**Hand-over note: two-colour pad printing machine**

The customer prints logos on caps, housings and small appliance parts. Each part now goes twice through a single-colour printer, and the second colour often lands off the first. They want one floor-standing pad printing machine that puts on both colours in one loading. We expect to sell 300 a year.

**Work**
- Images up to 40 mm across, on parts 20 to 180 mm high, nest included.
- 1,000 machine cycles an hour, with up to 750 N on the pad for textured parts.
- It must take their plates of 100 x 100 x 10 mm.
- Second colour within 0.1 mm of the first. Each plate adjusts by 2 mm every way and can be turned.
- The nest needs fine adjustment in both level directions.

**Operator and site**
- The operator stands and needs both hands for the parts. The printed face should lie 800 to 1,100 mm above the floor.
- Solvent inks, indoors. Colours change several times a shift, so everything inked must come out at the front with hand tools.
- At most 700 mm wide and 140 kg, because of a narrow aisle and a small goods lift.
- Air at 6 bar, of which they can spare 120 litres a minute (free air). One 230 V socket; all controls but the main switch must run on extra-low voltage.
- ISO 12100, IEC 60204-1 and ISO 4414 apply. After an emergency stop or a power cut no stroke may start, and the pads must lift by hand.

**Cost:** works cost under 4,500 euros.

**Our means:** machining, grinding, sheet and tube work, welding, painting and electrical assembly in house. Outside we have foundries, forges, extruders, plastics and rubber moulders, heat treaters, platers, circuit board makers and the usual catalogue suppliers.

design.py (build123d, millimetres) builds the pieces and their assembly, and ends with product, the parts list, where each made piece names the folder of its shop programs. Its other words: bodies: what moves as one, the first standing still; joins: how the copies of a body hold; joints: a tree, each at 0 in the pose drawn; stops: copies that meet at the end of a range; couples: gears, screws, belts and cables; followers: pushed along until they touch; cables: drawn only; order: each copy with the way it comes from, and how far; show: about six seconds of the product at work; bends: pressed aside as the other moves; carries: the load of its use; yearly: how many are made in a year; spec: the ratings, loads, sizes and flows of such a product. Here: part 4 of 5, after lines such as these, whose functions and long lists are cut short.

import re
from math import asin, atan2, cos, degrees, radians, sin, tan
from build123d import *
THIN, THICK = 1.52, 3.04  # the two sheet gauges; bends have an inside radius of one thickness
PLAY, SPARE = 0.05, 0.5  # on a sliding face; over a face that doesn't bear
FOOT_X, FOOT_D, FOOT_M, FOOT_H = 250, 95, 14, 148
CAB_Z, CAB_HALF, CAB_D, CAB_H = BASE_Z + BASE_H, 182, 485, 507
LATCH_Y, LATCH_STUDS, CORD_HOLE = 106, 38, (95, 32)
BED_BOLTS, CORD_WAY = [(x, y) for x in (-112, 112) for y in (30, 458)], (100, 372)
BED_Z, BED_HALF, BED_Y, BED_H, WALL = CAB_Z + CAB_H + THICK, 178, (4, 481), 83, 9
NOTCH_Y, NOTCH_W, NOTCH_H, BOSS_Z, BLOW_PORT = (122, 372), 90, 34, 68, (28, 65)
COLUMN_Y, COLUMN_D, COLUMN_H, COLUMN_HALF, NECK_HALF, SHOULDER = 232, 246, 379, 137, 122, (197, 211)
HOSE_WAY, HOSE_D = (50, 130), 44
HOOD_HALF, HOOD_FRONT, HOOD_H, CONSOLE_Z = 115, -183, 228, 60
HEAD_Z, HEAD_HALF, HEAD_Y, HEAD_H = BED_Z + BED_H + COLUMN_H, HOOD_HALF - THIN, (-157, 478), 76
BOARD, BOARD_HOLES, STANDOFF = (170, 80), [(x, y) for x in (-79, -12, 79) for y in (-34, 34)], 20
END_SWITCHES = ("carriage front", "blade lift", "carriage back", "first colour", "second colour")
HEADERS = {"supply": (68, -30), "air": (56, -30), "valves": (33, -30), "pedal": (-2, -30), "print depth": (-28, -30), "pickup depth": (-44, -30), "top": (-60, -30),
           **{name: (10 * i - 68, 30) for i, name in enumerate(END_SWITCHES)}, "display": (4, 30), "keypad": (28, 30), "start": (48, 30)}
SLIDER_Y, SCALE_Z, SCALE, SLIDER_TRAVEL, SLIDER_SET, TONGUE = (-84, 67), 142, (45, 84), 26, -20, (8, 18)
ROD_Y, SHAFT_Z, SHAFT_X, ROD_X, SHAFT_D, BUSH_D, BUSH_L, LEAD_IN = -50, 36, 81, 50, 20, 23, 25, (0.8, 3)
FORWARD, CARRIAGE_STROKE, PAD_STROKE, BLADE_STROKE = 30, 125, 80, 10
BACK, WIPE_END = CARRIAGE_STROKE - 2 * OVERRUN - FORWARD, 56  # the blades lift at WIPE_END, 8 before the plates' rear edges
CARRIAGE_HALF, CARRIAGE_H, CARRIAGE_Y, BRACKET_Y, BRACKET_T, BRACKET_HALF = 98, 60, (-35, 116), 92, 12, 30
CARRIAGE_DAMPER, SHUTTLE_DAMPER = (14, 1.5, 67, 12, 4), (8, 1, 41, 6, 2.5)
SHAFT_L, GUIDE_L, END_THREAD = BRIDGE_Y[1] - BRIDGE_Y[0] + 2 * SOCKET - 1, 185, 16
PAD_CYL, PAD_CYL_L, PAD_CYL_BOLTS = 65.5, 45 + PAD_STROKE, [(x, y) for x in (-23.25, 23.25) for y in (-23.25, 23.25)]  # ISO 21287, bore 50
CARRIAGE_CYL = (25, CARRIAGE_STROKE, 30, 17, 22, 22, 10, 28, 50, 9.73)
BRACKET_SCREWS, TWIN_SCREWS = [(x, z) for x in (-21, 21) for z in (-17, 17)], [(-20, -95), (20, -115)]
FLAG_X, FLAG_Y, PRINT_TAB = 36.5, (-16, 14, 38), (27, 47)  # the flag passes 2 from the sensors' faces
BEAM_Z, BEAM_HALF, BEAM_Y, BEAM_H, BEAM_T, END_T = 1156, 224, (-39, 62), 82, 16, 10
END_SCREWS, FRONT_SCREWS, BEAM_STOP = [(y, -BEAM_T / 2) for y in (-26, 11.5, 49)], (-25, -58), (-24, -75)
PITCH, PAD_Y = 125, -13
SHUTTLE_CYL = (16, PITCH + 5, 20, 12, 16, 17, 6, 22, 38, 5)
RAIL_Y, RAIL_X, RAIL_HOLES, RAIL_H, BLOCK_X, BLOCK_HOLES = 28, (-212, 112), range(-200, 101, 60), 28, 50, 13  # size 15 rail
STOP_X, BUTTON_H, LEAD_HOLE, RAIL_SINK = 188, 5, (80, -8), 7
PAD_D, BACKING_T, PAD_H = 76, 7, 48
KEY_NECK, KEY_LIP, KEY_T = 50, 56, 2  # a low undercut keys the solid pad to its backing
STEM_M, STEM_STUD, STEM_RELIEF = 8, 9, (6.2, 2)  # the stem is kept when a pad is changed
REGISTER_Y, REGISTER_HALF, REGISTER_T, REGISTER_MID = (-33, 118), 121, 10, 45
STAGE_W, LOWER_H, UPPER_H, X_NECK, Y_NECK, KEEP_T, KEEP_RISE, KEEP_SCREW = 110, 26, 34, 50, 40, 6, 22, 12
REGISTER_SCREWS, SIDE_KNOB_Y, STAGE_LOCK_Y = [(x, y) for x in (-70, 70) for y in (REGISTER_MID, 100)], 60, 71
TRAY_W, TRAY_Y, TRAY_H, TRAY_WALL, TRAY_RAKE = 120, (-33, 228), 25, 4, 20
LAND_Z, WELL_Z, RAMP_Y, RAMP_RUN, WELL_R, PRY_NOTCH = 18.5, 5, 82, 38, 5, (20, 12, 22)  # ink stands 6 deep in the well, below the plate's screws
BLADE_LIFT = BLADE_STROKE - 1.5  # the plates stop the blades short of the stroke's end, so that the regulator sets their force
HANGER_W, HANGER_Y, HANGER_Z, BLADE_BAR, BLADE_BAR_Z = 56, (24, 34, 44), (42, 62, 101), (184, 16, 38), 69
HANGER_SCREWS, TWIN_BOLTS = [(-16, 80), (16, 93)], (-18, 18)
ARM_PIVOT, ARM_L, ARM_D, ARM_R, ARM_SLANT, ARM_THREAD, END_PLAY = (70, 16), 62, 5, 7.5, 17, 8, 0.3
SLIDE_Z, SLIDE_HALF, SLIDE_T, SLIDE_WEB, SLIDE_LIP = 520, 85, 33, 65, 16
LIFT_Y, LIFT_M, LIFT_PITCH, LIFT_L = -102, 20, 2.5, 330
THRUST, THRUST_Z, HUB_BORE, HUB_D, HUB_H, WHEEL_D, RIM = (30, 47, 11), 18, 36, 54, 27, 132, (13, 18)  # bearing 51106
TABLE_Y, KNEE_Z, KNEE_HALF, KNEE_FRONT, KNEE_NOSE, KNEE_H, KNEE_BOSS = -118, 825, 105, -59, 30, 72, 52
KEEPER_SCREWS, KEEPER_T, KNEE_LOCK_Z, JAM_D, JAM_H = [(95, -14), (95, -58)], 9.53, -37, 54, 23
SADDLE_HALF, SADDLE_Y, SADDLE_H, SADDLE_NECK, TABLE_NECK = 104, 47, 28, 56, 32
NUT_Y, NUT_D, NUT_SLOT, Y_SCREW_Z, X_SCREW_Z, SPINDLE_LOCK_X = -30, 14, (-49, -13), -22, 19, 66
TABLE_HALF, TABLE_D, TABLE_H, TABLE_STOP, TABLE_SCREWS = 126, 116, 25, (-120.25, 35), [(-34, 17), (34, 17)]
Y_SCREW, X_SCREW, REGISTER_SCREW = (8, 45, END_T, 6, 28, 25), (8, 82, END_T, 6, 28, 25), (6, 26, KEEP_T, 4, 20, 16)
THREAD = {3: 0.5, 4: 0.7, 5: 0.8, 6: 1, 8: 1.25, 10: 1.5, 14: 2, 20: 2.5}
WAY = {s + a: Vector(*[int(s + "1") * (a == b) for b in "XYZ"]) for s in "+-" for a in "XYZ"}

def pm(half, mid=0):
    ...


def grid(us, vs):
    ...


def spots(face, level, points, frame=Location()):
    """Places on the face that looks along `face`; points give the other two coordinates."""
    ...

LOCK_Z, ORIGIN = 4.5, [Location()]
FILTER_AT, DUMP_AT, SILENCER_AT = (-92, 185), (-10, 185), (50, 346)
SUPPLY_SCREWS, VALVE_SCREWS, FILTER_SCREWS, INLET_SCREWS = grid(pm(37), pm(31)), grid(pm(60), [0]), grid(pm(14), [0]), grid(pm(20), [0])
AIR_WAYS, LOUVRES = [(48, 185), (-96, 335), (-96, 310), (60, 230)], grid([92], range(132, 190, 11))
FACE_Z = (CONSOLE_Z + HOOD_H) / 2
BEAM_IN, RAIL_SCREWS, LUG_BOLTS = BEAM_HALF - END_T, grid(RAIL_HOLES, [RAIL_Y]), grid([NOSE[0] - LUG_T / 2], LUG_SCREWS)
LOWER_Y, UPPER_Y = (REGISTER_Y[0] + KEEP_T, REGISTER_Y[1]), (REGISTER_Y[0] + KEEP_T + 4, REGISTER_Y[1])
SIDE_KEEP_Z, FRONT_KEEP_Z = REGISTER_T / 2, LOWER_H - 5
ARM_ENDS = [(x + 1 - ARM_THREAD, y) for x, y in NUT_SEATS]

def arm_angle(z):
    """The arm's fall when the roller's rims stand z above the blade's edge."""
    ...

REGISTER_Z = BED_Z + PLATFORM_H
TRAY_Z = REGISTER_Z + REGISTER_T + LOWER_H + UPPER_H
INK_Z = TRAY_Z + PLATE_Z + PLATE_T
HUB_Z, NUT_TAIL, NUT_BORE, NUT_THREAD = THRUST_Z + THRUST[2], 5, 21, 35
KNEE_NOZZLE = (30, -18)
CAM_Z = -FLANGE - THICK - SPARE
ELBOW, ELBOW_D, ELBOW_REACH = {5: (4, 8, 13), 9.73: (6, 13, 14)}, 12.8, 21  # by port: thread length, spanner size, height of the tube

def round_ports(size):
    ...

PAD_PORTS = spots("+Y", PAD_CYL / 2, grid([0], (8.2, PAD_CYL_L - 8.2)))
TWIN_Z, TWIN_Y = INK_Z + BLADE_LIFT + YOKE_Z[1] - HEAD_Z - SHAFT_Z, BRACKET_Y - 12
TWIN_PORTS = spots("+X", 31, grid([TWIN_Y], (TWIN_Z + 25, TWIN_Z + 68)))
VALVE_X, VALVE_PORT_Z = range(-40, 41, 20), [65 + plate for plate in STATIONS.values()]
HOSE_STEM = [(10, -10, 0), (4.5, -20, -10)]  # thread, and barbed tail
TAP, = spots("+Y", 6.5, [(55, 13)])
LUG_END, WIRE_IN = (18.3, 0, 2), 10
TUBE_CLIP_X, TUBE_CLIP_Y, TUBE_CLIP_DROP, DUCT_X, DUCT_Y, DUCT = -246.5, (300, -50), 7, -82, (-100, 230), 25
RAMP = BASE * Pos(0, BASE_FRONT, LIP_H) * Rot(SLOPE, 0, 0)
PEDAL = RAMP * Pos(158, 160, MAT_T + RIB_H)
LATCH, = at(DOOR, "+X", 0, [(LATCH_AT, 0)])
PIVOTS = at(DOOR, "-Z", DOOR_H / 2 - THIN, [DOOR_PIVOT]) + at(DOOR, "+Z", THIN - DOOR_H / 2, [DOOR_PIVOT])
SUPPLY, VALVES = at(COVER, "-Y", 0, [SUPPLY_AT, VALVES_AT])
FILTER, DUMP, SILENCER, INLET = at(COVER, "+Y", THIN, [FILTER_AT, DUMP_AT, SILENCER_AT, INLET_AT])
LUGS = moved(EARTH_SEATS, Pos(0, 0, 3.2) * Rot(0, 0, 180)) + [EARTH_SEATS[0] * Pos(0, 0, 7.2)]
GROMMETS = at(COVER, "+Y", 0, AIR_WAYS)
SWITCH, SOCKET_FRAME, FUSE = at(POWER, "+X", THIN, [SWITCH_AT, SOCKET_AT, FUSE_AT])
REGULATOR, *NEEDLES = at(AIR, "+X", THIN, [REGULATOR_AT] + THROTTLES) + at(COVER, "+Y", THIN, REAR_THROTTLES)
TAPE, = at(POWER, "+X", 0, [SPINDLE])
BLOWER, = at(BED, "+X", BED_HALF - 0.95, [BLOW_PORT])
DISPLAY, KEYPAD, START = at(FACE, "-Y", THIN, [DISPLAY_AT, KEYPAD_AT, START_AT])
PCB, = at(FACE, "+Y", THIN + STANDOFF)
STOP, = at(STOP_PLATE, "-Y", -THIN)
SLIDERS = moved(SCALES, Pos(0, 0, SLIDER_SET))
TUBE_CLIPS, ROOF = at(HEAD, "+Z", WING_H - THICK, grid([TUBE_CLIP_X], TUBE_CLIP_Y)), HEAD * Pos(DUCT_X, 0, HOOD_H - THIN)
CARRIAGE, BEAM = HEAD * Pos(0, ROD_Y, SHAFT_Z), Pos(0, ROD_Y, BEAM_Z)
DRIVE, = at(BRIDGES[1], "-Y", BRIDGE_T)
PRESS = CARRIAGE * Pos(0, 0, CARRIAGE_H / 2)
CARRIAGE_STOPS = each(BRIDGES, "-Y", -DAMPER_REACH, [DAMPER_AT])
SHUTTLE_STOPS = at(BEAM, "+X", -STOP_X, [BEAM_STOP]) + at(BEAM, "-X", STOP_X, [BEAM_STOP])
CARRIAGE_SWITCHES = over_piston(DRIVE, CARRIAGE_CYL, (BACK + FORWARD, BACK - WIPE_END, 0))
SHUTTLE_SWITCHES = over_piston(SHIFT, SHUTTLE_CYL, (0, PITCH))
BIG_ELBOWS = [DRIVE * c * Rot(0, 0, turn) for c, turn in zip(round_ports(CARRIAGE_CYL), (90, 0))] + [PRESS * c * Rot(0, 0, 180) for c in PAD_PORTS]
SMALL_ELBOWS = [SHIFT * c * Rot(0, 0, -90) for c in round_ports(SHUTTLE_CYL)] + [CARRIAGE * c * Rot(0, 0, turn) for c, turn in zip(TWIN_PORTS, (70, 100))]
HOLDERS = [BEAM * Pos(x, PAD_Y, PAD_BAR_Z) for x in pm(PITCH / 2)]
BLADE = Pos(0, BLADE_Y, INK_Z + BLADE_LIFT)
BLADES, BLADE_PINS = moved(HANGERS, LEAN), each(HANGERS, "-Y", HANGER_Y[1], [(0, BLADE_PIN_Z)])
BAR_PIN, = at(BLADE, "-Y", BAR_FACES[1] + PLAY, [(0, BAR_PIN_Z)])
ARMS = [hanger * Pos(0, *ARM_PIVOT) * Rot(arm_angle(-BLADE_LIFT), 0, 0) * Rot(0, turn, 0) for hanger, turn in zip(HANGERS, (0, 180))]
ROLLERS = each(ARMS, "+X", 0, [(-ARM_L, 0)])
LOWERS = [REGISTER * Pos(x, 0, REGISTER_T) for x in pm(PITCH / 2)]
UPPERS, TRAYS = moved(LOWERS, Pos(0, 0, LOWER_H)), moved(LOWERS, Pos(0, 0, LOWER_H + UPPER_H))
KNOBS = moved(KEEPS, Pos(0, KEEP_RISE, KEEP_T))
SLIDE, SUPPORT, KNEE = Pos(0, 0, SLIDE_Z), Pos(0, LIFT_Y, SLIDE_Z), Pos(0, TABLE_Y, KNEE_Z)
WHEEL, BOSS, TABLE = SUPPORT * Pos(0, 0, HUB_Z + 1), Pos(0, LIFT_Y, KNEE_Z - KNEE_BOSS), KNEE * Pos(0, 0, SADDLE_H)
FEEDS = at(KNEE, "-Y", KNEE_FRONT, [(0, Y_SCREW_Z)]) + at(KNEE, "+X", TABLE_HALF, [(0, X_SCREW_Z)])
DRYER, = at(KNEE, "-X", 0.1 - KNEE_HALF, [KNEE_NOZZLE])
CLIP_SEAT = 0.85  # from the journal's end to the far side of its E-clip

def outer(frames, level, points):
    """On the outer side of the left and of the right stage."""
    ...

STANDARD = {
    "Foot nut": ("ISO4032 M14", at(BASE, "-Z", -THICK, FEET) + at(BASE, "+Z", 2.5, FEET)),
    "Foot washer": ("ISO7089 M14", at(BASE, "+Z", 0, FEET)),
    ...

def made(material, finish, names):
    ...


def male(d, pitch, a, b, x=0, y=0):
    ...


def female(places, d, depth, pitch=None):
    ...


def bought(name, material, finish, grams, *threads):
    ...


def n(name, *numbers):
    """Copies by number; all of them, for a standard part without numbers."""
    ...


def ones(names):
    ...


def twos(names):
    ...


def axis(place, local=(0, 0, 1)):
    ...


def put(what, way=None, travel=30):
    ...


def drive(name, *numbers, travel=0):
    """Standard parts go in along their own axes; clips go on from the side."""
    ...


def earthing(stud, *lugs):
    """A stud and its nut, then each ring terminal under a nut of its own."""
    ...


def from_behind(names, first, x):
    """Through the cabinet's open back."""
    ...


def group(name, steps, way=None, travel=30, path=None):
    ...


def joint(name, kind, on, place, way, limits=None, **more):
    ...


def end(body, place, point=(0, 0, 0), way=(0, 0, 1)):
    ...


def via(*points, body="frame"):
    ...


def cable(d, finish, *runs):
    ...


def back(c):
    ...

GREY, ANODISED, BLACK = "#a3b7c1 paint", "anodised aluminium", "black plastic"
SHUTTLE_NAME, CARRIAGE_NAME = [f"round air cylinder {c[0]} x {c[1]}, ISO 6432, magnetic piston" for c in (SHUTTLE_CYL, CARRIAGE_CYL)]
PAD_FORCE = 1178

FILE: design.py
PAD_NAME, TWIN_NAME = f"compact air cylinder 50 x {PAD_STROKE}, ISO 21287, {PAD_FORCE} N at 6 bar", f"twin-rod air cylinder 20 x {BLADE_STROKE}, 377 N at 6 bar"
RAIL_NAME, STOP_NAME, PEDAL_NAME = "profile rail 15, tapped from below, with two carriages", "emergency stop button 22 mm, short body, twist release, 1 NC", "foot switch, momentary, 24 V, with cord"

LATCH_NAME, THRUST_NAME, BLOW_NAME = "quarter-turn panel latch with flat handle", "axial ball bearing with its cage, shaft 30, outside 47, 11 high", "jointed air hose 1/4 with valve and nozzle, barbed M10 stem"
DRY_NAME, SWITCH_NAME = "jointed air hose 1/4, 350 long with its nozzle, barbed M10 stem", "reed switch for cylinders, 24 V, 2 wires, with barrel clip"
CARRIAGE_STOP_NAME, SHUTTLE_STOP_NAME = [f"hydraulic shock absorber M{c[0]} x {c[1]}, stroke {c[3]}, {joules} J, spring return, with hardened fixed stop"
                                         for c, joules in ((CARRIAGE_DAMPER, 17), (SHUTTLE_DAMPER, 3))]
CUSHION_NAME = f"round printing pad {PAD_D} x {PAD_H}, solid silicone 55 Shore 00, on an aluminium backing tapped M{STEM_M}"
VALVES_NAME = ("valve island, coils 24 V 3 W, ducted exhaust, push-in fittings: three 5/3 valves with two coils and vented centre (carriage, pads, shuttle), "
               "a 5/2 (blades), a 3/2 (drying air), and pilot check plates with hand release: a single one in the pads' lifting port, a double one for the blades")
pieces = {
    **made("mild steel S235", GREY, "Cross bar, Bar cap, Deck, Cheek, Post, Rear post, Rail, Sill, Cabinet top, Strike"),
    **made("steel DC01", GREY, "Front skin, Back panel, Side skin, Rear cover, Hood, Hood back, Console"),
    **made("aluminium 5052-H32", GREY, "Wing"),
    **made("steel DC01", "black paint", "Door, Stop plate"),
    **made("steel DC01", "#23262e paint", "Control panel"),
    **made("steel DC01", "#62626f paint", "Air panel, Power panel"),
    **made("mild steel S235", "zinc steel", "Flag, Keeper"),
    **made("aluminium A356", GREY, "Bed, Column, Head"),
    **made("aluminium A356", "aluminium", "Knee, Handwheel"),
    **made("aluminium 6061-T6", ANODISED, "Front bridge, Rear bridge, Carriage, Blade bracket, Blade bar, Hanger, Beam, Beam end, Pad bar, Cylinder lug, Holder slide, "
           "Pad holder, Register bed, Lower stage, Upper stage, Keep plate, Ink tray, Slide plate, Screw support, Saddle, Table, Table end, "
           "Tape spindle, Collar, Guard rod, Guard clip, Guard stay, Sensor carrier"),
    **made("aluminium 5052-H32", "black paint", "Blade clamp"),
    **made("aluminium 5052-H32", ANODISED, "Beam cover, Pointer"),
    **made("aluminium 5052-H32", "blackened aluminium", "Depth scale"),
    **made("steel C45", "chrome", "Shaft, Guide rod"),
    **made("free-cutting steel 11SMnPb30", "nickel", "Push rod, Pad stem"),
    **made("free-cutting steel 11SMnPb30", "blackened steel", "Register screw, Cross screw, Table screw, Jam collar"),
    **made("phosphor bronze", "bronze", "Lift nut"),
    **made("brass C360", "brass", "Feed nut"),
    **made("stainless steel 304", "stainless steel", "Roller arm"),
    **made("tool steel O1", "ground steel", "Printing plate"),
    **made("spring steel", "bright steel", "Doctor blade"),
    **made("rubber NBR", "black rubber", "Mat"),
    **made("steel DC01", GREY, "Guard"),
    **made("FR4", "green plastic", "Control board"),
    **made("mild steel S235", GREY, "Deck web"),
    **made("aluminium 6061-T6", ANODISED, "Left upper stage, Blade yoke, Blade holder"),
    **made("aluminium 5052-H32", "black paint", "Blade back"),
    **made("brass C360", "brass", "Gib, Ink roller"),
    **made("steel C45", "blackened steel", "Striker"),
    **made("steel DC01", GREY, "Service cover"),
    **{name: {"bought": size, **({"finish": "blackened steel"} if size[:7] in ("ISO4762", "ISO7380", "ISO4026") else {})} for name, (size, _) in STANDARD.items()},
    **{name: bought(f"hexagon socket set screw M{m} x {length} with brass tip", "steel", "blackened steel", grams, male(m, THREAD[m], 0, -length))
       for name, m, length, grams in (("Slide set screw", 4, 12, 0.8), ("Holder set screw", 4, 16, 1.1), ("Knee set screw", 6, 20, 3.2))},
    "Earth washer": bought("serrated lock washer DIN 6798 A 4.3", "spring steel", "zinc steel", 0.2),
    "Pad": bought(CUSHION_NAME, "silicone", "#f4736f rubber", 148),
    "Pad backing": bought(CUSHION_NAME, "aluminium", ANODISED, 108, *female(ORIGIN, STEM_M, BACKING_T + 2 * KEY_T)),
    "Roller washer": bought("small washer ISO 7092, size 5, A2", "stainless steel 304", "stainless steel", 0.3),
    "Foot": bought(f"levelling foot, fixed steel base {FOOT_D}, M{FOOT_M} x 105", "steel", "chrome", 650, male(FOOT_M, 2, 42, FOOT_H)),
    "Door spacer": bought("nylon spacer 5.3 x 10 x 3.2", "pa6", BLACK, 0.3),
    "Latch housing": bought(LATCH_NAME, "zinc", "chrome", 90, *[male(4, 0.7, 0, -8, 0, y) for y in pm(LATCH_STUDS)]),
    "Latch handle": bought(LATCH_NAME, "zinc", "#d8503c paint", 35, *female(spots("-Z", CAM_Z - 2.8, [(0, 0)]), 4, 9)),
    "Latch cam": bought("latch cam 46, square 8", "steel", "zinc steel", 18),
    "Pedal base": bought(PEDAL_NAME, "steel", "zinc steel", 260),
    "Pedal": bought(PEDAL_NAME, "abs", "#f7b916 plastic", 45),
    "Strain relief": bought("strain relief bushing, hole 10 x 9, round cord 5", "pa6", "light grey plastic", 1),
    "Snap bush": bought("snap-in cable bushing, hole 14, bore 11, panel to 3.2", "pa6", BLACK, 0.6),
    "Ring terminal": bought("insulated ring terminal M4, crimped on one or two wires of 1 mm2", "copper", "tin", 1),
    "Cable duct": bought("self-adhesive cable duct 25 x 25 with lid", "pvc", "grey plastic", 60),
    "Tube clip": bought("self-adhesive clip for two 6 mm tubes", "pa6", BLACK, 2),
    "Shoulder screw": bought("shoulder screw 8 x 25, M6, ISO 7379, 12.9", "alloy steel 12.9", "blackened steel", 17, male(6, 1, -2.6, -11)),
    "Blade screw": bought("knurled thumb screw with shoulder 8 x 10, M6, head 18", "stainless steel", "stainless steel", 30, male(6, 1, -2, -9)),
    "Saddle knob": bought("fluted knob 25, M6 x 20 stud", "pa6", BLACK, 12, male(6, 1, 0, -20)),
    "Grommet": bought("open cable grommet, hole 14, bore 10", "rubber", "light grey rubber", 1),
    "Power supply": bought("enclosed power supply 24 V 50 W, 2.2 A, 99 x 82 x 30", "aluminium", "aluminium", 230, *female(spots("-Z", 0, SUPPLY_SCREWS), 3, 3)),
    "Valve island": bought(VALVES_NAME, "aluminium", "aluminium", 1300, *female(spots("-Z", 0, VALVE_SCREWS), 4, 10)),
    "Dump valve": bought("soft-start and dump valve G1/4, 3/2, vented at rest, coil 24 V 3 W, with silencer", "aluminium", "aluminium", 280, *female(spots("-Z", 0, FILTER_SCREWS), 4, 10)),
    "Silencer": bought("bulkhead exhaust silencer M16 x 1, push-in port for 8 mm tube", "brass", "bronze", 40, male(16, 1, 0, -10)),
    "Filter regulator": bought("air filter-regulator G1/4 with gauge, shut-off valve and drain, 10 bar", "aluminium", "aluminium", 300, *female(spots("-Z", 0, FILTER_SCREWS), 4, 10)),
    "Mains inlet": bought("IEC appliance inlet C14, 10 A 250 V, screwed", "pa6", BLACK, 12),
    "Blade regulator": bought("panel air regulator 0.5 to 6 bar with back-flow valve, neck M36 x 1.5, push-in ports for 6 mm tube", "pa6", "#33262a plastic", 120, male(36, 1.5, 0, 10)),
    "Regulator nut": bought("panel ring nut M36 x 1.5", "aluminium", "aluminium", 8, *female(spots("+Z", 6, [(0, 0)]), 36, 6, 1.5)),
    "Throttle": bought("panel one-way flow control, 6 mm tube, M10", "brass", "nickel", 25, male(10, 1, 0, 5)),
    "Throttle nut": bought("panel ring nut M10 x 1", "brass", "nickel", 2, *female(spots("+Z", 3, [(0, 0)]), 10, 3, 1)),
    "Main switch": bought("rotary switch 16 mm, two poles, 5 A 250 V", "pa6", BLACK, 20, male(16, 1, 0, -10)),
    "Fuse holder": bought("panel fuse holder 16 mm with slow fuse 5 x 20, 1 A 250 V", "pa6", BLACK, 12, male(16, 1, 0, -10)),
    "Pedal socket": bought("GX16 panel socket, 2 pins", "zinc", "nickel", 9, male(16, 1, 0, -10), male(16, 1, 2, 8)),
    "Pedal plug": bought("GX16 cable plug, 2 pins", "zinc", "nickel", 16, *female(spots("-Z", 2, [(0, 0)]), 16, 6.5, 1)),
    "Panel nut": bought("panel ring nut M16 x 1", "brass", "nickel", 3, *female(spots("+Z", -THIN, [(0, 0)]), 16, 3, 1)),
    "Blow valve": bought(BLOW_NAME, "aluminium", "aluminium", 35, male(10, 1.5, 0, -10)),
    "Blow tap": bought(BLOW_NAME, "pom", "#c8303a plastic", 2),
    "Blow hose": bought(BLOW_NAME, "pom", "#23408f plastic", 30),
    "Drying hose": bought(DRY_NAME, "pom", "#22252e plastic", 35, male(10, 1.5, 0, -10)),
    "Blow nozzle": bought(BLOW_NAME, "pom", "#f57a30 plastic", 2),
    "Drying nozzle": bought(DRY_NAME, "pom", "#f57a30 plastic", 2),
    "Display": bought("LED display module, 4 digits, 5 V, self-adhesive bezel 54 x 28", "abs", "#b9bcc2 plastic", 15),
    "Keypad": bought("membrane keypad 3 x 3, self-adhesive", "pet", "white plastic", 6),
    "Start key": bought("membrane key 42 x 26, self-adhesive", "pet", "#ee1c2e plastic", 2),
    "Emergency stop body": bought(STOP_NAME, "pa6", "dark grey plastic", 28, male(22, 1.5, 0, -13)),
    "Emergency stop head": bought(STOP_NAME, "pa6", "#ee2a24 plastic", 14),
    "Emergency stop nut": bought("panel ring nut M22 x 1.5", "pa6", "grey plastic", 4, *female(spots("+Z", -THIN, [(0, 0)]), 22, 6, 1.5)),
    "Depth sensor": bought("inductive proximity sensor, block 26 x 18 x 17, 24 V NPN, range 4", "pbt", "yellow plastic", 25),
    "Top sensor": bought("magnetic cylinder sensor with clip for a groove, 24 V NPN", "pa6", BLACK, 4),
    "Carriage switch": bought(SWITCH_NAME + " for bore 25", "pa6", BLACK, 8),
    "Shuttle switch": bought(SWITCH_NAME + " for bore 16", "pa6", BLACK, 7),
    "Depth knob": bought("fluted knob 25, M5 x 12 stud", "pa6", BLACK, 9, male(5, 0.8, 0, -12)),
    "Thumb screw": bought("fluted knob 16, M6 x 45 stud, brass tip", "steel", BLACK, 13, male(6, 1, 0, -45)),
    "Clamping lever": bought("clamping lever M5 x 45, lever 38, brass tip", "zinc", "black paint", 35, male(5, 0.8, 0, -45)),
    "Carriage stop": bought(CARRIAGE_STOP_NAME, "steel", "blackened steel", 60, male(*CARRIAGE_DAMPER[:2], -3, -CARRIAGE_DAMPER[2])),
    "Carriage stop rod": bought(CARRIAGE_STOP_NAME, "steel", "chrome", 2.4),
    "Shuttle stop": bought(SHUTTLE_STOP_NAME, "steel", "blackened steel", 12, male(*SHUTTLE_DAMPER[:2], -3, -SHUTTLE_DAMPER[2])),
    "Shuttle stop rod": bought(SHUTTLE_STOP_NAME, "steel", "chrome", 0.5),
    "Rest button": bought("rest button DIN 6321 A 6 x 5, hardened, shank 4 n6", "tool steel", "ground steel", 2),
    "Bush": bought("PTFE-lined dry plain bearing, shaft 20, housing 23, 25 long", "steel with bronze and PTFE lining", "tin-plated steel", 19),
    "Ball bush": bought("double-length linear ball bearing, shaft 20, outside 32, 80 long, 1400 N", "bearing steel", "ground steel", 180),
    "Carriage cylinder": bought(CARRIAGE_NAME, "aluminium", "aluminium", 240, male(22, 1.5, 0, 22), *female(round_ports(CARRIAGE_CYL), 9.73, 6.5, 0.907)),
    "Carriage piston": bought(CARRIAGE_NAME, "stainless steel", "chrome", 150, male(10, 1.25, *CARRIAGE_CYL[7:9])),
    "Shuttle cylinder": bought(SHUTTLE_NAME, "aluminium", "aluminium", 100, male(16, 1.5, 0, 17), *female(round_ports(SHUTTLE_CYL), 5, 4.5)),
    "Shuttle piston": bought(SHUTTLE_NAME, "stainless steel", "chrome", 50, male(6, 1, *SHUTTLE_CYL[7:9])),
    "Pad cylinder": bought(PAD_NAME, "aluminium", "aluminium", 800, *female(spots("-Z", 0, PAD_CYL_BOLTS), 8, 16), *female(PAD_PORTS, 9.73, 6.5, 0.907)),
    "Pad piston": bought(PAD_NAME, "stainless steel", "chrome", 200, *female(spots("-Z", -8, [(0, 0)]), 10, 16)),
    "Blade cylinder": bought(TWIN_NAME, "aluminium", "aluminium", 240, *female(spots("+Y", BRACKET_Y, TWIN_SCREWS), 5, 9), *female(TWIN_PORTS, 5, 5)),
    "Blade piston": bought(TWIN_NAME, "stainless steel", "chrome", 100, *female(spots("-Z", TWIN_Z, grid(TWIN_BOLTS, [TWIN_Y])), 5, 9)),
    "Large elbow": bought("push-in elbow G1/8, 6 mm tube", "brass", "nickel", 13, male(9.73, 0.907, 0, -6)),
    "Lifting regulator": bought("elbow pressure regulator G1/8 with back-flow valve, 6 mm tube, set to 3 bar", "brass", "nickel", 40, male(9.73, 0.907, 0, -6)),
    "Small elbow": bought("push-in elbow M5, 6 mm tube", "brass", "nickel", 5, male(5, 0.8, 0, -4)),
    "Guide rail": bought(RAIL_NAME, "bearing steel", "ground steel", 470, *female(spots("+Z", -BEAM_T, RAIL_SCREWS), 5, 8)),
    "Rail block": bought(RAIL_NAME, "bearing steel", "ground steel", 180, *female(spots("-Z", -BEAM_T - RAIL_H, grid(pm(BLOCK_HOLES), pm(BLOCK_HOLES, RAIL_Y))), 4, 5)),
    "Thrust housing washer": bought(THRUST_NAME, "bearing steel", "ground steel", 43),
    "Thrust shaft washer": bought(THRUST_NAME, "bearing steel", "ground steel", 26),
    "Circlip": {**bought("shaft circlip DIN 471 30 x 1.5", "spring steel", "blackened steel", 3), "flexible": True},
    "Bush circlip": {**bought("shaft circlip DIN 471 32 x 1.5", "spring steel", "blackened steel", 3.5), "flexible": True},
}
pieces["Doctor blade"]["flexible"] = True

for name, threads in {
    "Register screw": [male(6, 1, -KEEP_T - 1, -REGISTER_SCREW[1])], "Cross screw": [male(8, 1.25, -END_T - 1, -Y_SCREW[1])], "Table screw": [male(8, 1.25, -END_T - 1, -X_SCREW[1])],
    "Feed nut": female(spots("-Y", -NUT_D / 2, [(0, 0)]), 8, NUT_D), "Saddle": female(spots("+X", SADDLE_HALF, [(0, X_SCREW_Z)]), 8, 74),
    "Lower stage": female(outer(ORIGIN * 2, STAGE_W / 2, [(SIDE_KNOB_Y, SIDE_KEEP_Z + KEEP_RISE - REGISTER_T)]), 6, 22),
    "Beam end": female(spots("+X", END_T / 2, [BEAM_STOP]), SHUTTLE_DAMPER[0], END_T, SHUTTLE_DAMPER[1]),
    **dict.fromkeys(("Left upper stage", "Upper stage"), female(spots("-Y", UPPER_Y[0], [(0, FRONT_KEEP_Z + KEEP_RISE - LOWER_H)]), 6, 22)),
    "Pad stem": [male(STEM_M, THREAD[STEM_M], -STEM_RELIEF[1], -STEM_STUD)],
    "Roller arm": [{**male(ARM_D, THREAD[ARM_D], 0, 0), "from": [x, y, 0], "to": [x + ARM_THREAD, y, 0]} for x, y in ARM_ENDS],
}.items():
    pieces[name]["threads"] = threads

LIFT_RANGE = (SLIDE_Z + HUB_Z + 1 + HUB_H - (KNEE_Z - KNEE_BOSS - JAM_H), REGISTER_Z - KNEE_Z)
SADDLE_RANGE = (NUT_SLOT[0] + CLIP_SEAT + NUT_D / 2 - NUT_Y, NUT_SLOT[1] - NUT_D / 2 - NUT_Y)

TABLE_RANGE = (SADDLE_HALF + END_T + CLIP_SEAT - TABLE_HALF, -TABLE_STOP[0] - 4.25 - SADDLE_HALF)
SIDE_RANGE = (TRAY_W - PITCH, REGISTER_HALF - CLIP_SEAT - (PITCH + STAGE_W) / 2)
FRONT_RANGE = (LOWER_Y[0] + CLIP_SEAT - UPPER_Y[0], COLUMN_Y - TRAY_Y[1])
PICKUP = BEAM_Z + GUIDE_L - SLIDERS[1].position.Z  # strokes as the sliders are set; the pads roll out on the plates by 8
PRINT = PICKUP + PRINT_TAB[0]
WIPE = BLADE_LIFT + 0.1  # the blades spring on the plates
ROCK = degrees(atan2(SPARE, HANGER_W / 2))  # of the bar in its yoke, and of each holder under its hanger
ARM_RANGE = [arm_angle(z) - arm_angle(-BLADE_LIFT) for z in (2.9, TRAY_Z + WELL_Z - INK_Z - BLADE_LIFT)]  # from the blade's back to the well's floor
SIDE, UPPER = {1: "left", 2: "right"}, {1: "Left upper stage-1", 2: "Upper stage-1"}
# Shock absorbers: joint, body that carries it, place, range, rod, and what strikes the rod
DAMPERS = [*[(f"{s} damper", "frame", CARRIAGE_STOPS[i - 1], (0, CARRIAGE_DAMPER[3]), f"Carriage stop rod-{i}", f"Striker-{i}") for i, s in ((1, "front"), (2, "rear"))],
           *[(f"{s} damper", "beam", SHUTTLE_STOPS[i - 1], (SHUTTLE_DAMPER[3] * (1 - i), SHUTTLE_DAMPER[3] * (2 - i)), f"Shuttle stop rod-{i}", f"Rest button-{i}") for i, s in SIDE.items()]]


def feed(slide, screw, on, place, screw_on, screw_place, way, limits, pitch, pair, between, **lock):
    """A slide, the screw that sets it, their coupling and the slide's stops."""
    sign = axis(screw_place).dot(WAY[way]) * (1 if screw_on == on else -1) * -1
    turns = sorted(360 * v / pitch * sign for v in limits)
    return ([joint(slide, "slide", on, place, way, limits, **lock), joint(screw, "hinge", screw_on, screw_place, axis(screw_place), turns)],
            [{"follows": slide, "drive": screw, "ratio": sign * pitch / 360, "between": pair}],
            [{"joint": slide, "at": v, "between": b} for v, b in zip(limits, between)])


FEEDS_SET = [
    feed("knee", "handwheel", "frame", KNEE, "frame", WHEEL, "+Z", LIFT_RANGE, LIFT_PITCH, ones("Lift screw, Lift nut"), [ones("Jam collar, Lift nut"), ones("Knee, Register bed")],
         holds_by=ones("Knee set screw, Slide plate")),
    feed("saddle", "cross screw", "knee", KNEE, "knee", FEEDS[0], "+Y", SADDLE_RANGE, THREAD[8], ones("Feed nut, Cross screw"), [["Feed nut-1", "Feed clip-1"], ones("Feed nut, Knee")],
         holds_by=ones("Saddle knob, Knee")),
    feed("table", "table screw", "saddle", TABLE, "table", FEEDS[1], "+X", TABLE_RANGE, THREAD[8], ones("Saddle, Table screw"), [["Feed clip-2", "Saddle-1"], ones("Table stop, Saddle")],
         holds_by=ones("Clamping lever, Saddle")),
    *[feed(f"{s} lower stage", f"{s} side screw", "frame", LOWERS[i - 1], "frame", KNOBS[i - 1], "-X" if i == 1 else "+X", SIDE_RANGE, THREAD[6],
           [f"Lower stage-{i}", f"Register screw-{i}"], [twos("Ink tray"), [f"Lower stage-{i}", f"Register clip-{i}"]],
           holds_by=[f"Gib-{i}", "Register bed-1"]) for i, s in SIDE.items()],
    *[feed(f"{s} tray", f"{s} front screw", f"{s} lower stage", UPPERS[i - 1], f"{s} lower stage", KNOBS[i + 1], "+Y", FRONT_RANGE, THREAD[6],
           [UPPER[i], f"Register screw-{i + 2}"], [[UPPER[i], f"Register clip-{i + 2}"], [f"Ink tray-{i}", "Column-1"]],
           holds_by=[f"Gib-{i + 2}", f"Lower stage-{i}"]) for i, s in SIDE.items()],
]

UP_COLUMN = [(HOSE_WAY[0], COLUMN_Y + HOSE_WAY[1], z, "+Z") for z in (HEAD_Z - 30, HEAD_Z + 24)]
LOOP_L, LOOP_H, ARCH_Z = 70, 60, HEAD_Z + 140  # slack for the carriage's stroke: the leads' loop behind the duct, and the blade tubes' arch
TUBE_BEND, LEAD_BEND = 20, 10  # radii where room is short
LEAD_WAY = (-44, 52)  # where the shuttle's leads rise through the carriage


def valve(i, side):
    return end("frame", VALVES, (VALVE_X[i], 9.5 * side, VALVE_PORT_Z[i]))


def u_turn(a, b, lead=5):
    """Leaves one end straight, and comes back to the other in a half circle."""
    (body, start, way), step = a, Vector(b[1]) - a[1]
    across, root = step - way * step.dot(way), start + way * (max(step.dot(way), 0) + lead)
    return [a, [body, root, way], [body, root + (across + way * across.length) / 2, across.normalized()], [body, root + across, -way], b]


def rising(i):
    """A lane of its own through the opening between column and head."""
    u, v = (14 * cos(radians(30 * i)), 14 * sin(radians(30 * i))) if i < 12 else (0, 0)
    return via(*[(x + u, y + v, z, way) for x, y, z, way in UP_COLUMN])


def ducted(i):
    u, v = grid((-7, 0, 7), [z - DUCT / 2 for z in (-7, 0, 7)])[i]
    return [end("frame", ROOF, (u, y, v), (0, -1, 0)) for y in DUCT_Y[::-1]]


def looped(i):
    """A lead from the carriage runs back under the duct, and turns into it in a rolling loop, between the fixed leads."""
    u, v = grid(pm(3.5), pm(3.5, -DUCT / 2))[i]
    return u_turn(*[end("frame", ROOF, (u, DUCT_Y[1], z), (0, way, 0)) for z, way in ((v - LOOP_H, 1), (v, -1))], LOOP_L) + [end("frame", ROOF, (u, DUCT_Y[0], v), (0, -1, 0))]


def elbow(body, place, port):
    return back(end(body, place, (ELBOW_REACH, 0, ELBOW[port][2]), (1, 0, 0)))


def lug(i):
    """A wire leaves its ring terminal and turns away from the sheet."""
    return [end("frame", LUGS[i] * Pos(-deep, 0), LUG_END, (1, 0, 0)) for deep in (WIRE_IN, 0)] + [end("frame", LUGS[i], (LUG_END[0] + 14, 0, 25))]


def terminal(i):
    return end("frame", SUPPLY, (42, 9.5 * (i - 2), 14))


def pin(place, x, y, z):
    return end("frame", place, (x, y, z), (0, 0, -1))


def header(name, aside=0):
    return back(end("frame", PCB * Pos(aside, 0), (*HEADERS[name], 1.6)))


def lead(body, switch, bore, way):
    return end(body, switch, (-bore / 2 - 3.75, 0, 12 * way), (0, 0, way))


TUBE_BLUE = "#2d5c8f plastic"
cables = [
    cable(8, TUBE_BLUE, end("frame", FILTER, (36, 0, 20), (1, 0, 0)), end("frame", DUMP, (-30, 0, 20), (1, 0, 0))),
    cable(8, TUBE_BLUE, [end("frame", DUMP, (x, 0, 20), (1, 0, 0)) for x in (30, AIR_WAYS[0][0] - DUMP_AT[0] - TUBE_BEND - THIN)], back(end("frame", GROMMETS[0])),
          end("frame", VALVES, (98, -54, 30), (0, 1, 0)), back(end("frame", VALVES, (66, -18, 11), (1, 0, 0)))),
    cable(8, "black plastic", end("frame", VALVES, (66, 18, 11), (1, 0, 0)), u_turn(end("frame", VALVES, (96, 18, 41)), back(pin(SILENCER, 0, 0, -22)))),
    *[cable(6, TUBE_BLUE, valve(0, 2 * i - 1), back(pin(NEEDLES[i], 0, -4, -30))) for i in (0, 1)],
    *[cable(6, TUBE_BLUE, valve(1, 2 * i - 1), end("frame", VALVES, (VALVE_X[1] + TUBE_BEND, 9.5 * (2 * i - 1), VALVE_PORT_Z[1] + TUBE_BEND), (1, 0, 0)),
            back(pin(NEEDLES[2 + i], 0, -4, -30))) for i in (0, 1)],
    *[cable(6, TUBE_BLUE, u_turn(valve(2, side), back(pin(NEEDLES[i], 0, -4, -30)))) for i, side in ((4, -1), (5, 1))],
    *[cable(6, TUBE_BLUE, pin(NEEDLES[i], 0, 4, -30), rising(i), elbow("frame", BIG_ELBOWS[i], 9.73)) for i in (0, 1)],
    *[cable(6, TUBE_BLUE, pin(NEEDLES[i], 0, 4, -30), rising(i), via((-30, 270, HEAD_Z + 60 * i, "-Y")), elbow("carriage", BIG_ELBOWS[i], 9.73)) for i in (2, 3)],
    *[cable(6, TUBE_BLUE, u_turn(pin(NEEDLES[4 + i], 0, 4, -30), end("frame", GROMMETS[1 + i]))[:-1],
            u_turn(end("frame", GROMMETS[1 + i]), *via((-160 + 7 * i, 470, HEAD_Z - 10 - 12 * i, "-Y"))),
            [end("frame", clip, (7 * i - 3.5, 0, -TUBE_CLIP_DROP), (0, -1, 0)) for clip in TUBE_CLIPS], via((-250 + 7 * i, -135, HEAD_Z + 20, "-Z")),
            via(*[(x, -98, BEAM_Z - 60 + 7 * i, "+X") for x in (-125, -10)[:2 - i]], body="beam"), elbow("beam", SMALL_ELBOWS[1 - i], 5)) for i in (0, 1)],
    cable(6, TUBE_BLUE, valve(3, -1), back(pin(REGULATOR, 0, 10, -55))),
    *[cable(6, TUBE_BLUE, start, rising(6 + i), via((51 - 8 * i, 190, ARCH_Z, "-Y")), via(*[(51 - 8 * i, y, HEAD_Z + SHAFT_Z + z, "-Z") for y, z in ((12, CARRIAGE_H / 2), (16.5, -CARRIAGE_H / 2))], body="carriage"),
            *[via((53, 43, BEAM_Z - 20, "-Z"), body="carriage")][:1 - i], elbow("carriage", SMALL_ELBOWS[2 + i], 5))
      for i, start in enumerate((valve(3, 1), pin(REGULATOR, 0, -10, -55)))],
    cable(6, TUBE_BLUE, u_turn(valve(4, 1), back(pin(NEEDLES[6], 0, -4, -30)))),
    cable(6, "black plastic", pin(NEEDLES[6], 0, 4, -30), via((HOSE_WAY[0] - 10, COLUMN_Y + HOSE_WAY[1], BED_Z + BED_H, "-Z"), (0, 320, BED_Z + 30, "-X"),
          (WALL - BED_HALF, NOTCH_Y[0], BED_Z + 18, "-X"), (-200, NOTCH_Y[0], BED_Z - 15, "-Z"), (-200, 85, BED_Z - 50, "-Y"), (-195, 45, BED_Z, "+Z"), (-190, -15, BED_Z + 50, "-Y")),
          via(*[(x, TABLE_Y + y, KNEE_Z + z, way) for x, y, z, way in ((-122, 0, -56, "-Y"), (-94, -34, -56, "+X"), (-62, 4, -64, "+Y"), (-62, KNEE_NOZZLE[0], -41, "+Z"))], body="knee"),
          back(end("knee", DRYER, (0, 0, HOSE_STEM[1][1]), (0, 0, -1)))),  # to the drying nozzle, with slack for the knee's travel
    cable(6, TUBE_BLUE, end("frame", VALVES, (66, 0, 11), (1, 0, 0)), via((HOSE_WAY[0], COLUMN_Y + HOSE_WAY[1], BED_Z + BED_H, "-Z")),
          end("frame", BLOWER * Pos(0, 0, HOSE_STEM[1][1]), (TUBE_BEND, 0, -TUBE_BEND), (-1, 0, 0)), back(pin(BLOWER, 0, 0, HOSE_STEM[1][1]))),
    cable(5, "grey rubber", end("frame", PEDAL, (0, 64, 11), (0, 1, 0)), via((CORD_HOLE[0], 0, CAB_Z + CORD_HOLE[1], "+Y"), (*CORD_WAY, BED_Z, "+Z"), (BED_HALF, NOTCH_Y[1], BED_Z + 18, "+X"),
          (BED_HALF + 14, NOTCH_Y[1], BED_Z + 95, "+Z")), back(end("frame", SOCKET_FRAME, (0, 0, 32)))),
    cable(2.5, "brown plastic", pin(INLET, -7, 2, -27), back(pin(FUSE, 0, 4, -30))),
    cable(2.5, "brown plastic", pin(FUSE, 0, -4, -30), back(pin(SWITCH, 4, 4, -25))),
    cable(2.5, "blue plastic", pin(INLET, 7, 2, -27), back(pin(SWITCH, -4, 4, -25))),
    cable(2.5, "brown plastic", pin(SWITCH, 4, -4, -25), back(terminal(0))),
    cable(2.5, "blue plastic", pin(SWITCH, -4, -4, -25), back(terminal(1))),
    *[cable(2.5, "green plastic", a, [back(c) for c in b[::-1]]) for a, b in ((lug(0), [pin(INLET, 0, -2, -27)]), (lug(4), [terminal(2)]), (lug(4), lug(1)), (lug(1), lug(2)), (lug(2), lug(3)))],
    cable(2, "black plastic", terminal(3), rising(8), ducted(3), header("supply", 1.25)),
    cable(2, "red plastic", terminal(4), rising(9), ducted(2), via((5, -145, HEAD_Z + 75, "-Z")), back(end("frame", STOP, (5, 9.8, -13.5), (0, 1, 0)))),
    cable(2, "red plastic", end("frame", STOP, (-5, 9.8, -13.5), (0, 1, 0)), via((-5, -145, HEAD_Z + 75, "+Z")), header("supply", -1.25)),
    cable(6, "grey rubber", u_turn(end("frame", VALVES, (0, -75, 35), (0, -1, 0)), rising(10)[0]), rising(10)[1], ducted(1), header("valves")),
    cable(4, "grey rubber", end("frame", DUMP, (0, -55, 20), (0, -1, 0)), back(end("frame", GROMMETS[3])), rising(12), ducted(4), header("air")),
    *[cable(3, "black rubber", lead("frame", switch, CARRIAGE_CYL[0], (-1, 1, -1)[i]), ducted(5 + i), header(END_SWITCHES[i])) for i, switch in enumerate(CARRIAGE_SWITCHES)],
    *[cable(3, "black rubber", lead("beam", switch, SHUTTLE_CYL[0], 1 - 2 * i), [end("beam", BEAM, (LEAD_HOLE[0] + 2 - 4 * i, LEAD_HOLE[1], z)) for z in (-BEAM_T, 0)],
            end("beam", BEAM, (LEAD_HOLE[0] + 2 - 4 * i, LEAD_HOLE[1] + LEAD_BEND, LEAD_BEND), (0, 1, 0)),
            [end("beam", BEAM, (x, y + 4 * i, LEAD_BEND), (-1, 0, 0)) for x, y in ((ROD_X, 44), (LEAD_WAY[0] + LEAD_BEND, LEAD_WAY[1]))],
            [end("carriage", CARRIAGE, (LEAD_WAY[0], LEAD_WAY[1] + 4 * i, z)) for z in pm(CARRIAGE_H / 2)], looped(2 * i), header(END_SWITCHES[3 + i])) for i, switch in enumerate(SHUTTLE_SWITCHES)],
    cable(4, "grey rubber", pin(SOCKET_FRAME, 0, 0, -10), rising(11), ducted(0), header("pedal")),
    *[cable(3, "black rubber", end(name, SLIDERS[i], (-18, 0, 9)), via((100, -115, HEAD_Z + 200 + 6 * i, "-Y")), header(name)) for i, name in enumerate(("print depth", "pickup depth"))],
    cable(3, "black rubber", end("carriage", PRESS, (2.5 - PAD_CYL / 2, 0, PAD_CYL_L - 10)), via((-55, -25, HEAD_Z + 205, "+Y"), body="carriage"), looped(3), header("top")),

    *[cable(3, "grey plastic", pin(place, 0, 0, -deep), via((place.position.X, HOOD_FRONT + STANDOFF, HEAD_Z + FACE_Z - 52, "+Y")), header(name))
      for place, deep, name in ((DISPLAY, 9, "display"), (KEYPAD, 4, "keypad"), (START, 4, "start"))],
]

product = {
    "name": "Two-colour pad printing machine",
    "yearly": 300,
    "pieces": pieces,
    "bodies": {
        "frame": ["Deck-1"],
        "carriage": ones("Carriage, Carriage piston, Drive nut, Pad cylinder, Top sensor, Cylinder screw, Blade bracket, Bracket screw, Blade cylinder, Blade cylinder screw, Striker screw")
        + n("Bush", 1, 2, 3, 4) + n("Bush circlip", 1, 2, 3, 4) + twos("Ball bush, Striker") + n("Large elbow", 3) + n("Lifting regulator") + n("Small elbow", 3, 4),
        "beam": ones("Beam, Pad piston, Push rod, Rod screw, Flag, Flag screw, Guide rail, Rail screw, Cylinder lug, Lug screw, Shuttle cylinder, Beam end screw, "
                     "Shuttle stop nut, Beam cover, Beam cover screw") + twos("Guide rod, Beam end, Small elbow, Shuttle stop, Shuttle switch"),
        "shuttle": ones("Pad bar, Block screw, Shuttle piston, Lug nut, Slide set screw, Holder set screw, Stem set screw") + twos("Rail block, Rest button, Holder slide, Pad holder, Pad stem, Pad backing, Pad"),
        **{name: [rod] for name, _, _, _, rod, _ in DAMPERS},
        "blades": ones("Blade piston, Blade yoke, Yoke screw, Shoulder screw"),
        "blade bar": ones("Blade bar, Hanger screw") + twos("Hanger, Blade screw"),
        "handwheel": ones("Lift nut, Handwheel, Wheel set screw, Circlip, Thrust shaft washer"),
        "knee": ones("Knee, Lift screw, Jam collar, Keeper screw, Knee set screw, Drying hose, Drying nozzle") + twos("Keeper"),
        "saddle": ones("Saddle, Feed nut, Thumb screw, Saddle knob") + n("Gib", 5) + n("Gib screw", 9, 10),
        "table": ones("Table, Table end, Table end screw, Table stop, Clamping lever") + n("Gib", 6) + n("Gib screw", 11, 12),
        "cross screw": ["Cross screw-1", "Feed clip-1"],
        "table screw": ["Table screw-1", "Feed clip-2"],
        **{body: names for i, s in SIDE.items() for body, names in {
            f"{s} blade": [f"{name}-{i}" for name in ("Blade holder", "Blade back", "Doctor blade", "Blade clamp")] + n("Clamp screw", 2 * i - 1, 2 * i),
            f"{s} roller arm": [f"Roller arm-{i}", f"Roller washer-{i}"] + n("Arm nut", 2 * i - 1, 2 * i),
            f"{s} roller": [f"Ink roller-{i}"],
            f"{s} lower stage": [f"Lower stage-{i}", f"Gib-{i}", f"Base set screw-{i}", f"Keep plate-{i + 2}"] + n("Gib screw", 2 * i - 1, 2 * i) + n("Keep screw", 2 * i + 3, 2 * i + 4),
            f"{s} tray": [UPPER[i], f"Gib-{i + 2}", f"Stage set screw-{i}", f"Ink tray-{i}", f"Printing plate-{i}"] + n("Gib screw", 2 * i + 3, 2 * i + 4)
            + n("Tray set screw", 2 * i - 1, 2 * i) + n("Plate set screw", 2 * i - 1, 2 * i),
            f"{s} side screw": [f"Register screw-{i}", f"Register clip-{i}"],
            f"{s} front screw": [f"Register screw-{i + 2}", f"Register clip-{i + 2}"]}.items()},

        **{body: [f"{name}-{i}" for name in ("Sensor carrier", "Pointer", "Depth knob", "Depth sensor")] + n("Sensor screw", 2 * i - 1, 2 * i) for i, body in ((1, "print depth"), (2, "pickup depth"))},
        "door": ones("Door, Door nut, Door pivot, Latch housing, Latch nut") + twos("Door spacer"),
        "latch": ones("Latch handle, Latch cam, Cam screw"),
        "pedal": ["Pedal-1"],
        "blow tap": ["Blow tap-1"],
        "emergency stop": ["Emergency stop head-1"],
    },
    "joins": [  # MIG welds, stitched on the sheets
        *[[a, b, "weld"] for a, b in [("Deck-1", c) for c in twos("Cheek, Post, Rear post, Sill") + ones("Front skin, Deck web")] + grid(twos("Cross bar") + ["Deck web-1"], twos("Cheek"))
          + [(f"Bar cap-{i}", f"Cross bar-{(i + 1) // 2}") for i in (1, 2, 3, 4)] + [c for i in (1, 2) for c in grid([f"Rail-{i}", f"Sill-{i}"], [f"Post-{i}", f"Rear post-{i}"])]
          + grid(["Front skin-1"], twos("Post")) + grid(["Side skin-1"], ones("Post, Rear post")) + grid(["Cabinet top-1"], twos("Rail"))
          + [("Strike-1", "Post-2"), ("Hood back-1", "Hood-1"), ("Console-1", "Hood-1")]],
        *[[a, b, "glue"] for a, b in grid(twos("Mat"), ["Deck-1"]) + grid(ones("Display, Keypad, Start key"), ["Control panel-1"])
          + grid(twos("Tube clip"), ["Wing-2"]) + [("Cable duct-1", "Hood-1")]],
        *[[bush, "Carriage-1", "press"] for bush in n("Bush", 1, 2, 3, 4)], *[[button, "Pad bar-1", "press"] for button in twos("Rest button")],
        *[[a, b, "clamp"] for a, b in grid(n("Carriage switch", 1, 2, 3), ["Carriage cylinder-1"]) + grid(twos("Shuttle switch"), ["Shuttle cylinder-1"])],
        *[[f"Bush circlip-{k}", f"Ball bush-{i}", "snap"] for i in SIDE for k in (i, i + 2)],
        *[[f"Roller washer-{i}", f"Roller arm-{i}", "weld"] for i in SIDE],  # a TIG tack on the side of the bend
        # Clinched: the sheet flows into an undercut in the shank, which is drawn plain
        *[[a, b, "press"] for a, b in grid(n("Skin nut"), ["Front skin-1"]) + grid(n("Door nut"), ["Door-1"]) + grid(n("Face stud"), ["Console-1"]) + grid(n("Standoff"), ["Control panel-1"])
          + grid(n("Hood nut"), ["Hood-1"])],
        ["Pedal base-1", "Mat-2", "rests"], ["Top sensor-1", "Pad cylinder-1", "clamp"], ["Strain relief-1", "Front skin-1", "snap"], ["Snap bush-1", "Cabinet top-1", "snap"],
    ],
    "joints": [
        joint("carriage", "slide", "frame", CARRIAGE, "+Y", (-FORWARD, BACK)),
        # When the valves are off or the supply fails, the pilot check plates lock the air under the pad piston and on both sides of the blade piston
        joint("beam", "slide", "carriage", BEAM, "-Z", (0, PAD_STROKE), after={"carriage": -FORWARD}, holds_by=ones("Pad piston, Pad cylinder")),
        # The plates end the blades' stroke: the blades are down only from the front switch to the blade lift switch
        joint("blades", "slide", "carriage", BLADE, "-Z", (0, WIPE), after={"carriage": -FORWARD}, holds_by=ones("Blade piston, Blade cylinder")),
        joint("shuttle", "slide", "beam", HOLDERS[1], "-X", (0, PITCH)),
        *[joint(name, "slide", on, place, -axis(place), limits) for name, on, place, limits, _, _ in DAMPERS],
        joint("blade bar", "hinge", "blades", BAR_PIN, "+Y", pm(ROCK), holds_by="load"),
        *[j for i, s in SIDE.items() for j in (
            joint(f"{s} blade", "hinge", "blade bar", BLADE_PINS[i - 1], "+Y", pm(ROCK), holds_by="load"),
            joint(f"{s} roller arm", "hinge", f"{s} blade", ARMS[i - 1], "+X", ARM_RANGE, after={"carriage": BACK}),
            joint(f"{s} roller", "hinge", f"{s} roller arm", ROLLERS[i - 1], "+X"))],
        *[j for joints, _, _ in FEEDS_SET for j in joints],
        *[joint(name, "slide", "frame", SLIDERS[i], "+Z", pm(SLIDER_TRAVEL, -SLIDER_SET), holds_by=[f"Pointer-{i + 1}", f"Depth scale-{i + 1}"]) for i, name in enumerate(("print depth", "pickup depth"))],
        joint("latch", "hinge", "door", LATCH, "+X", (0, 90), holds_by=ones("Latch handle, Latch housing")),
        joint("door", "hinge", "frame", PIVOTS[0], "+Z", (0, 100), after={"latch": 90}),
        joint("pedal", "hinge", "frame", PEDAL * Pos(0, 47, 25), "+X", (0, 2.7)),
        joint("blow tap", "hinge", "frame", BLOWER * TAP, "+Z", (0, 90), holds_by=ones("Blow tap, Blow valve")),
        joint("emergency stop", "slide", "frame", STOP, "+Y", (0, 5)),
    ],
    "couples": [c for _, couples, _ in FEEDS_SET for c in couples],
    "stops": [s for _, _, stops in FEEDS_SET for s in stops] + [
        {"joint": "carriage", "at": -FORWARD, "between": ["Striker-1", "Carriage stop-1"]}, {"joint": "carriage", "at": BACK, "between": ["Striker-2", "Carriage stop-2"]},
        {"joint": "shuttle", "at": 0, "between": ["Rest button-2", "Shuttle stop-2"]}, {"joint": "shuttle", "at": PITCH, "between": ["Rest button-1", "Shuttle stop-1"]},
        {"joint": "door", "at": 0, "between": ["Door-1", "Strike-1"]}],
    "followers": [*[{"joint": f"{s} roller arm", "between": [f"{name}-{i}" for name in ("Ink roller", "Printing plate", "Ink tray")], "toward": 1} for i, s in SIDE.items()],
                  *[{"joint": name, "between": [rod, striker], "toward": -1} for name, _, _, _, rod, striker in DAMPERS]],
    "bends": [[f"Doctor blade-{i}", f"Printing plate-{i}"] for i in (1, 2)],
    "cables": cables,
    "order": [
        put("Deck"), put("Deck web", "-Z", 80), put(["Cheek-1"], "-X"), put(["Cheek-2"], "+X"),
        *[s for i in (1, 2) for s in group(f"bar {i}", [put([f"Cross bar-{i}"]), put([f"Bar cap-{2 * i - 1}"], "-X"), put([f"Bar cap-{2 * i}"], "+X")], "-Z")],
        put(twos("Post, Rear post"), "+Z"), put(["Sill-1", "Rail-1"], "-X", 60), put(["Sill-2", "Rail-2"], "+X", 60), put("Strike", "+X", 40), put("Cabinet top", "+Z"),
        *group("front", [put("Front skin"), *drive("Skin nut")], "-Y"), put("Side skin", "-X"),
        *drive("Foot nut", 1, 2, 3, 4), put(n("Foot", 1, 2, 3, 4), "-Z", 70), *drive("Foot washer"), *drive("Foot nut", 5, 6, 7, 8),
        put(["Mat-1"], axis(RAMP)), put(["Mat-2"], axis(RAMP)), put("Strain relief", "-Y"), put("Snap bush", "+Z"),
        *group("body", [
            put("Bed"), put("Column", "+Z"), *drive("Column screw"), *earthing(drive("Column earth screw"), 4), put("Blow valve, Blow tap, Blow hose, Blow nozzle", "+X"),
            *drive("Stay stud"), put(["Guard stay-1"], "+X"), put(["Guard stay-2"], "-X"),
            *group("air", [put("Air panel"), put(["Blade regulator-1"] + n("Throttle", 1, 2, 3, 4), -axis(REGULATOR), 60), put(["Regulator nut-1"] + n("Throttle nut", 1, 2, 3, 4), axis(REGULATOR), 60),
                           *earthing(drive("Earth screw", 2) + drive("Earth washer", 3), 3)], axis(REGULATOR), 70),
            *group("power", [put("Power panel"), put("Main switch, Fuse holder, Pedal socket", axis(FUSE), 40), put(n("Panel nut", 1, 2, 3), -axis(FUSE), 40), *earthing(drive("Earth screw", 1) + drive("Earth washer", 2), 2)], axis(FUSE), 50),
            *drive("Panel screw"), *drive("Spindle stud"), *[put([c], axis(TAPE)) for c in ("Collar-1", "Tape spindle-1", "Collar-2")], *drive("Spindle screw"),
            *group("cover", [put("Rear cover"), put("Power supply, Valve island", "-Y"), *drive("Supply washer"), *drive("Supply screw"), *drive("Valve screw"),
                             put("Filter regulator, Dump valve, Silencer, Mains inlet", "+Y", 40), put(n("Panel nut", 4), "-Y"), put(n("Grommet", 1, 2, 3, 4), "+Y"),
                             put(n("Throttle", 5, 6, 7), "-Y"), put(n("Throttle nut", 5, 6, 7), "+Y"), *drive("Filter screw"), *drive("Inlet screw"), *drive("Inlet nut"),
                             *earthing(drive("Main earth screw") + drive("Earth washer", 1), 1, 5)], "+Y", 90),
            *drive("Cover screw")], "+Z"),
        *[from_behind([f"Bed screw-{i + 1}"], (0, 0, -80), -x) for i, (x, _) in enumerate(BED_BOLTS)],
        *group("slide", [put("Slide plate"), put("Screw support", "-Y"), *drive("Tie screw"), *drive("Support screw")], "-Y"), *drive("Slide screw"), *drive("Slide foot screw"),
        put("Thrust housing washer, Thrust shaft washer", "+Z"), put("Lift nut", "+Z", 45), put("Circlip", "-Z"), put("Handwheel", "+Z", 40), *drive("Wheel set screw"),
        *group("knee", [put("Knee"), put(twos("Keeper"), "+Y"), *drive("Keeper screw"), put("Lift screw", "-Z"), put("Jam collar", "-Z", 320), put("Drying hose, Drying nozzle", "-X")], "+Z", 400),
        *drive("Knee set screw"),
        put("Saddle", "-Y", 120), put(["Gib-5"], "-Y", 100), *drive("Gib screw", 9, 10), put("Saddle knob", "-Z", 75), put("Feed nut", "+Z", 70), put("Cross screw", "-Y", 60), *drive("Feed clip", 1, travel=10),
        put("Table", "+X", 250), put(["Gib-6"], "+X", 170), *drive("Gib screw", 11, 12, travel=60), *drive("Table stop"),
        *group("table end", [put("Table end"), put("Table screw", "+X", 90), *drive("Feed clip", 2)], "+X", 90), *drive("Table end screw"), put("Thumb screw, Clamping lever", "-Y", 55),
        put("Register bed", "+Z"), *drive("Register bed screw"),
        *[s for i, way in ((1, "-X"), (2, "+X")) for s in [
            *group(f"stage {i}", [
                put([f"Lower stage-{i}"]), put([UPPER[i]], "+Y", 150), put([f"Gib-{i + 2}"], "+Y", 100), *drive("Gib screw", 2 * i + 3, 2 * i + 4), *drive("Stage set screw", i),
                *group(f"front keep {i}", [put([f"Keep plate-{i + 2}"]), put([f"Register screw-{i + 2}"], "-Y"), *drive("Register clip", i + 2)], "-Y"), *drive("Keep screw", 2 * i + 3, 2 * i + 4)], way, 130),
            put([f"Gib-{i}"], way, 110), *drive("Gib screw", 2 * i - 1, 2 * i, travel=48), *drive("Base set screw", i, travel=48),
            *group(f"side keep {i}", [put([f"Keep plate-{i}"]), put([f"Register screw-{i}"], way), *drive("Register clip", i)], way), *drive("Keep screw", 2 * i - 1, 2 * i)]],
        *group("head", [
            put("Head"),
            *group("stop", [put("Stop plate"), put("Emergency stop body, Emergency stop head", "-Y", 45), put("Emergency stop nut", "+Y", 40)], "-Y", 45), *drive("Stop plate screw"),
            *group("carriage", [
                put("Carriage"), put(twos("Bush"), "-Y"), put(n("Bush", 3, 4), "+Y"), put(twos("Ball bush"), "+Z", 75),
                put(twos("Bush circlip"), "-Z"), put(n("Bush circlip", 3, 4), "+Z"), put(twos("Striker"), "+Z"), *drive("Striker screw"),
                put("Pad cylinder, Pad piston", "+Z"), *drive("Cylinder screw", travel=70), put("Top sensor", "-X"), put(n("Large elbow", 3) + n("Lifting regulator"), "+Y"),
                put("Blade bracket", "+Y"), *drive("Bracket screw"), put(twos("Shaft"), "-Y", 300),
                *group("front bridge", [put("Front bridge"), put("Carriage stop, Carriage stop rod", "+Y", 40), *drive("Carriage stop nut", 1, travel=60)], "-Y", 60),
                *group("rear bridge", [put("Rear bridge"), put(["Carriage stop-2", "Carriage stop rod-2"], "-Y", 40), *drive("Carriage stop nut", 2, travel=60),
                                       put("Carriage cylinder, Carriage piston", "+Y", 160), put("Drive nut", "-Y"), put(twos("Large elbow"), "+Z"),
                                       put(n("Carriage switch", 1, 2, 3), axis(DRIVE, (-1, 0, 0)))], "+Y", 60),
                *drive("Shaft set screw")], "+Z", 280),
            *drive("Bridge screw"),
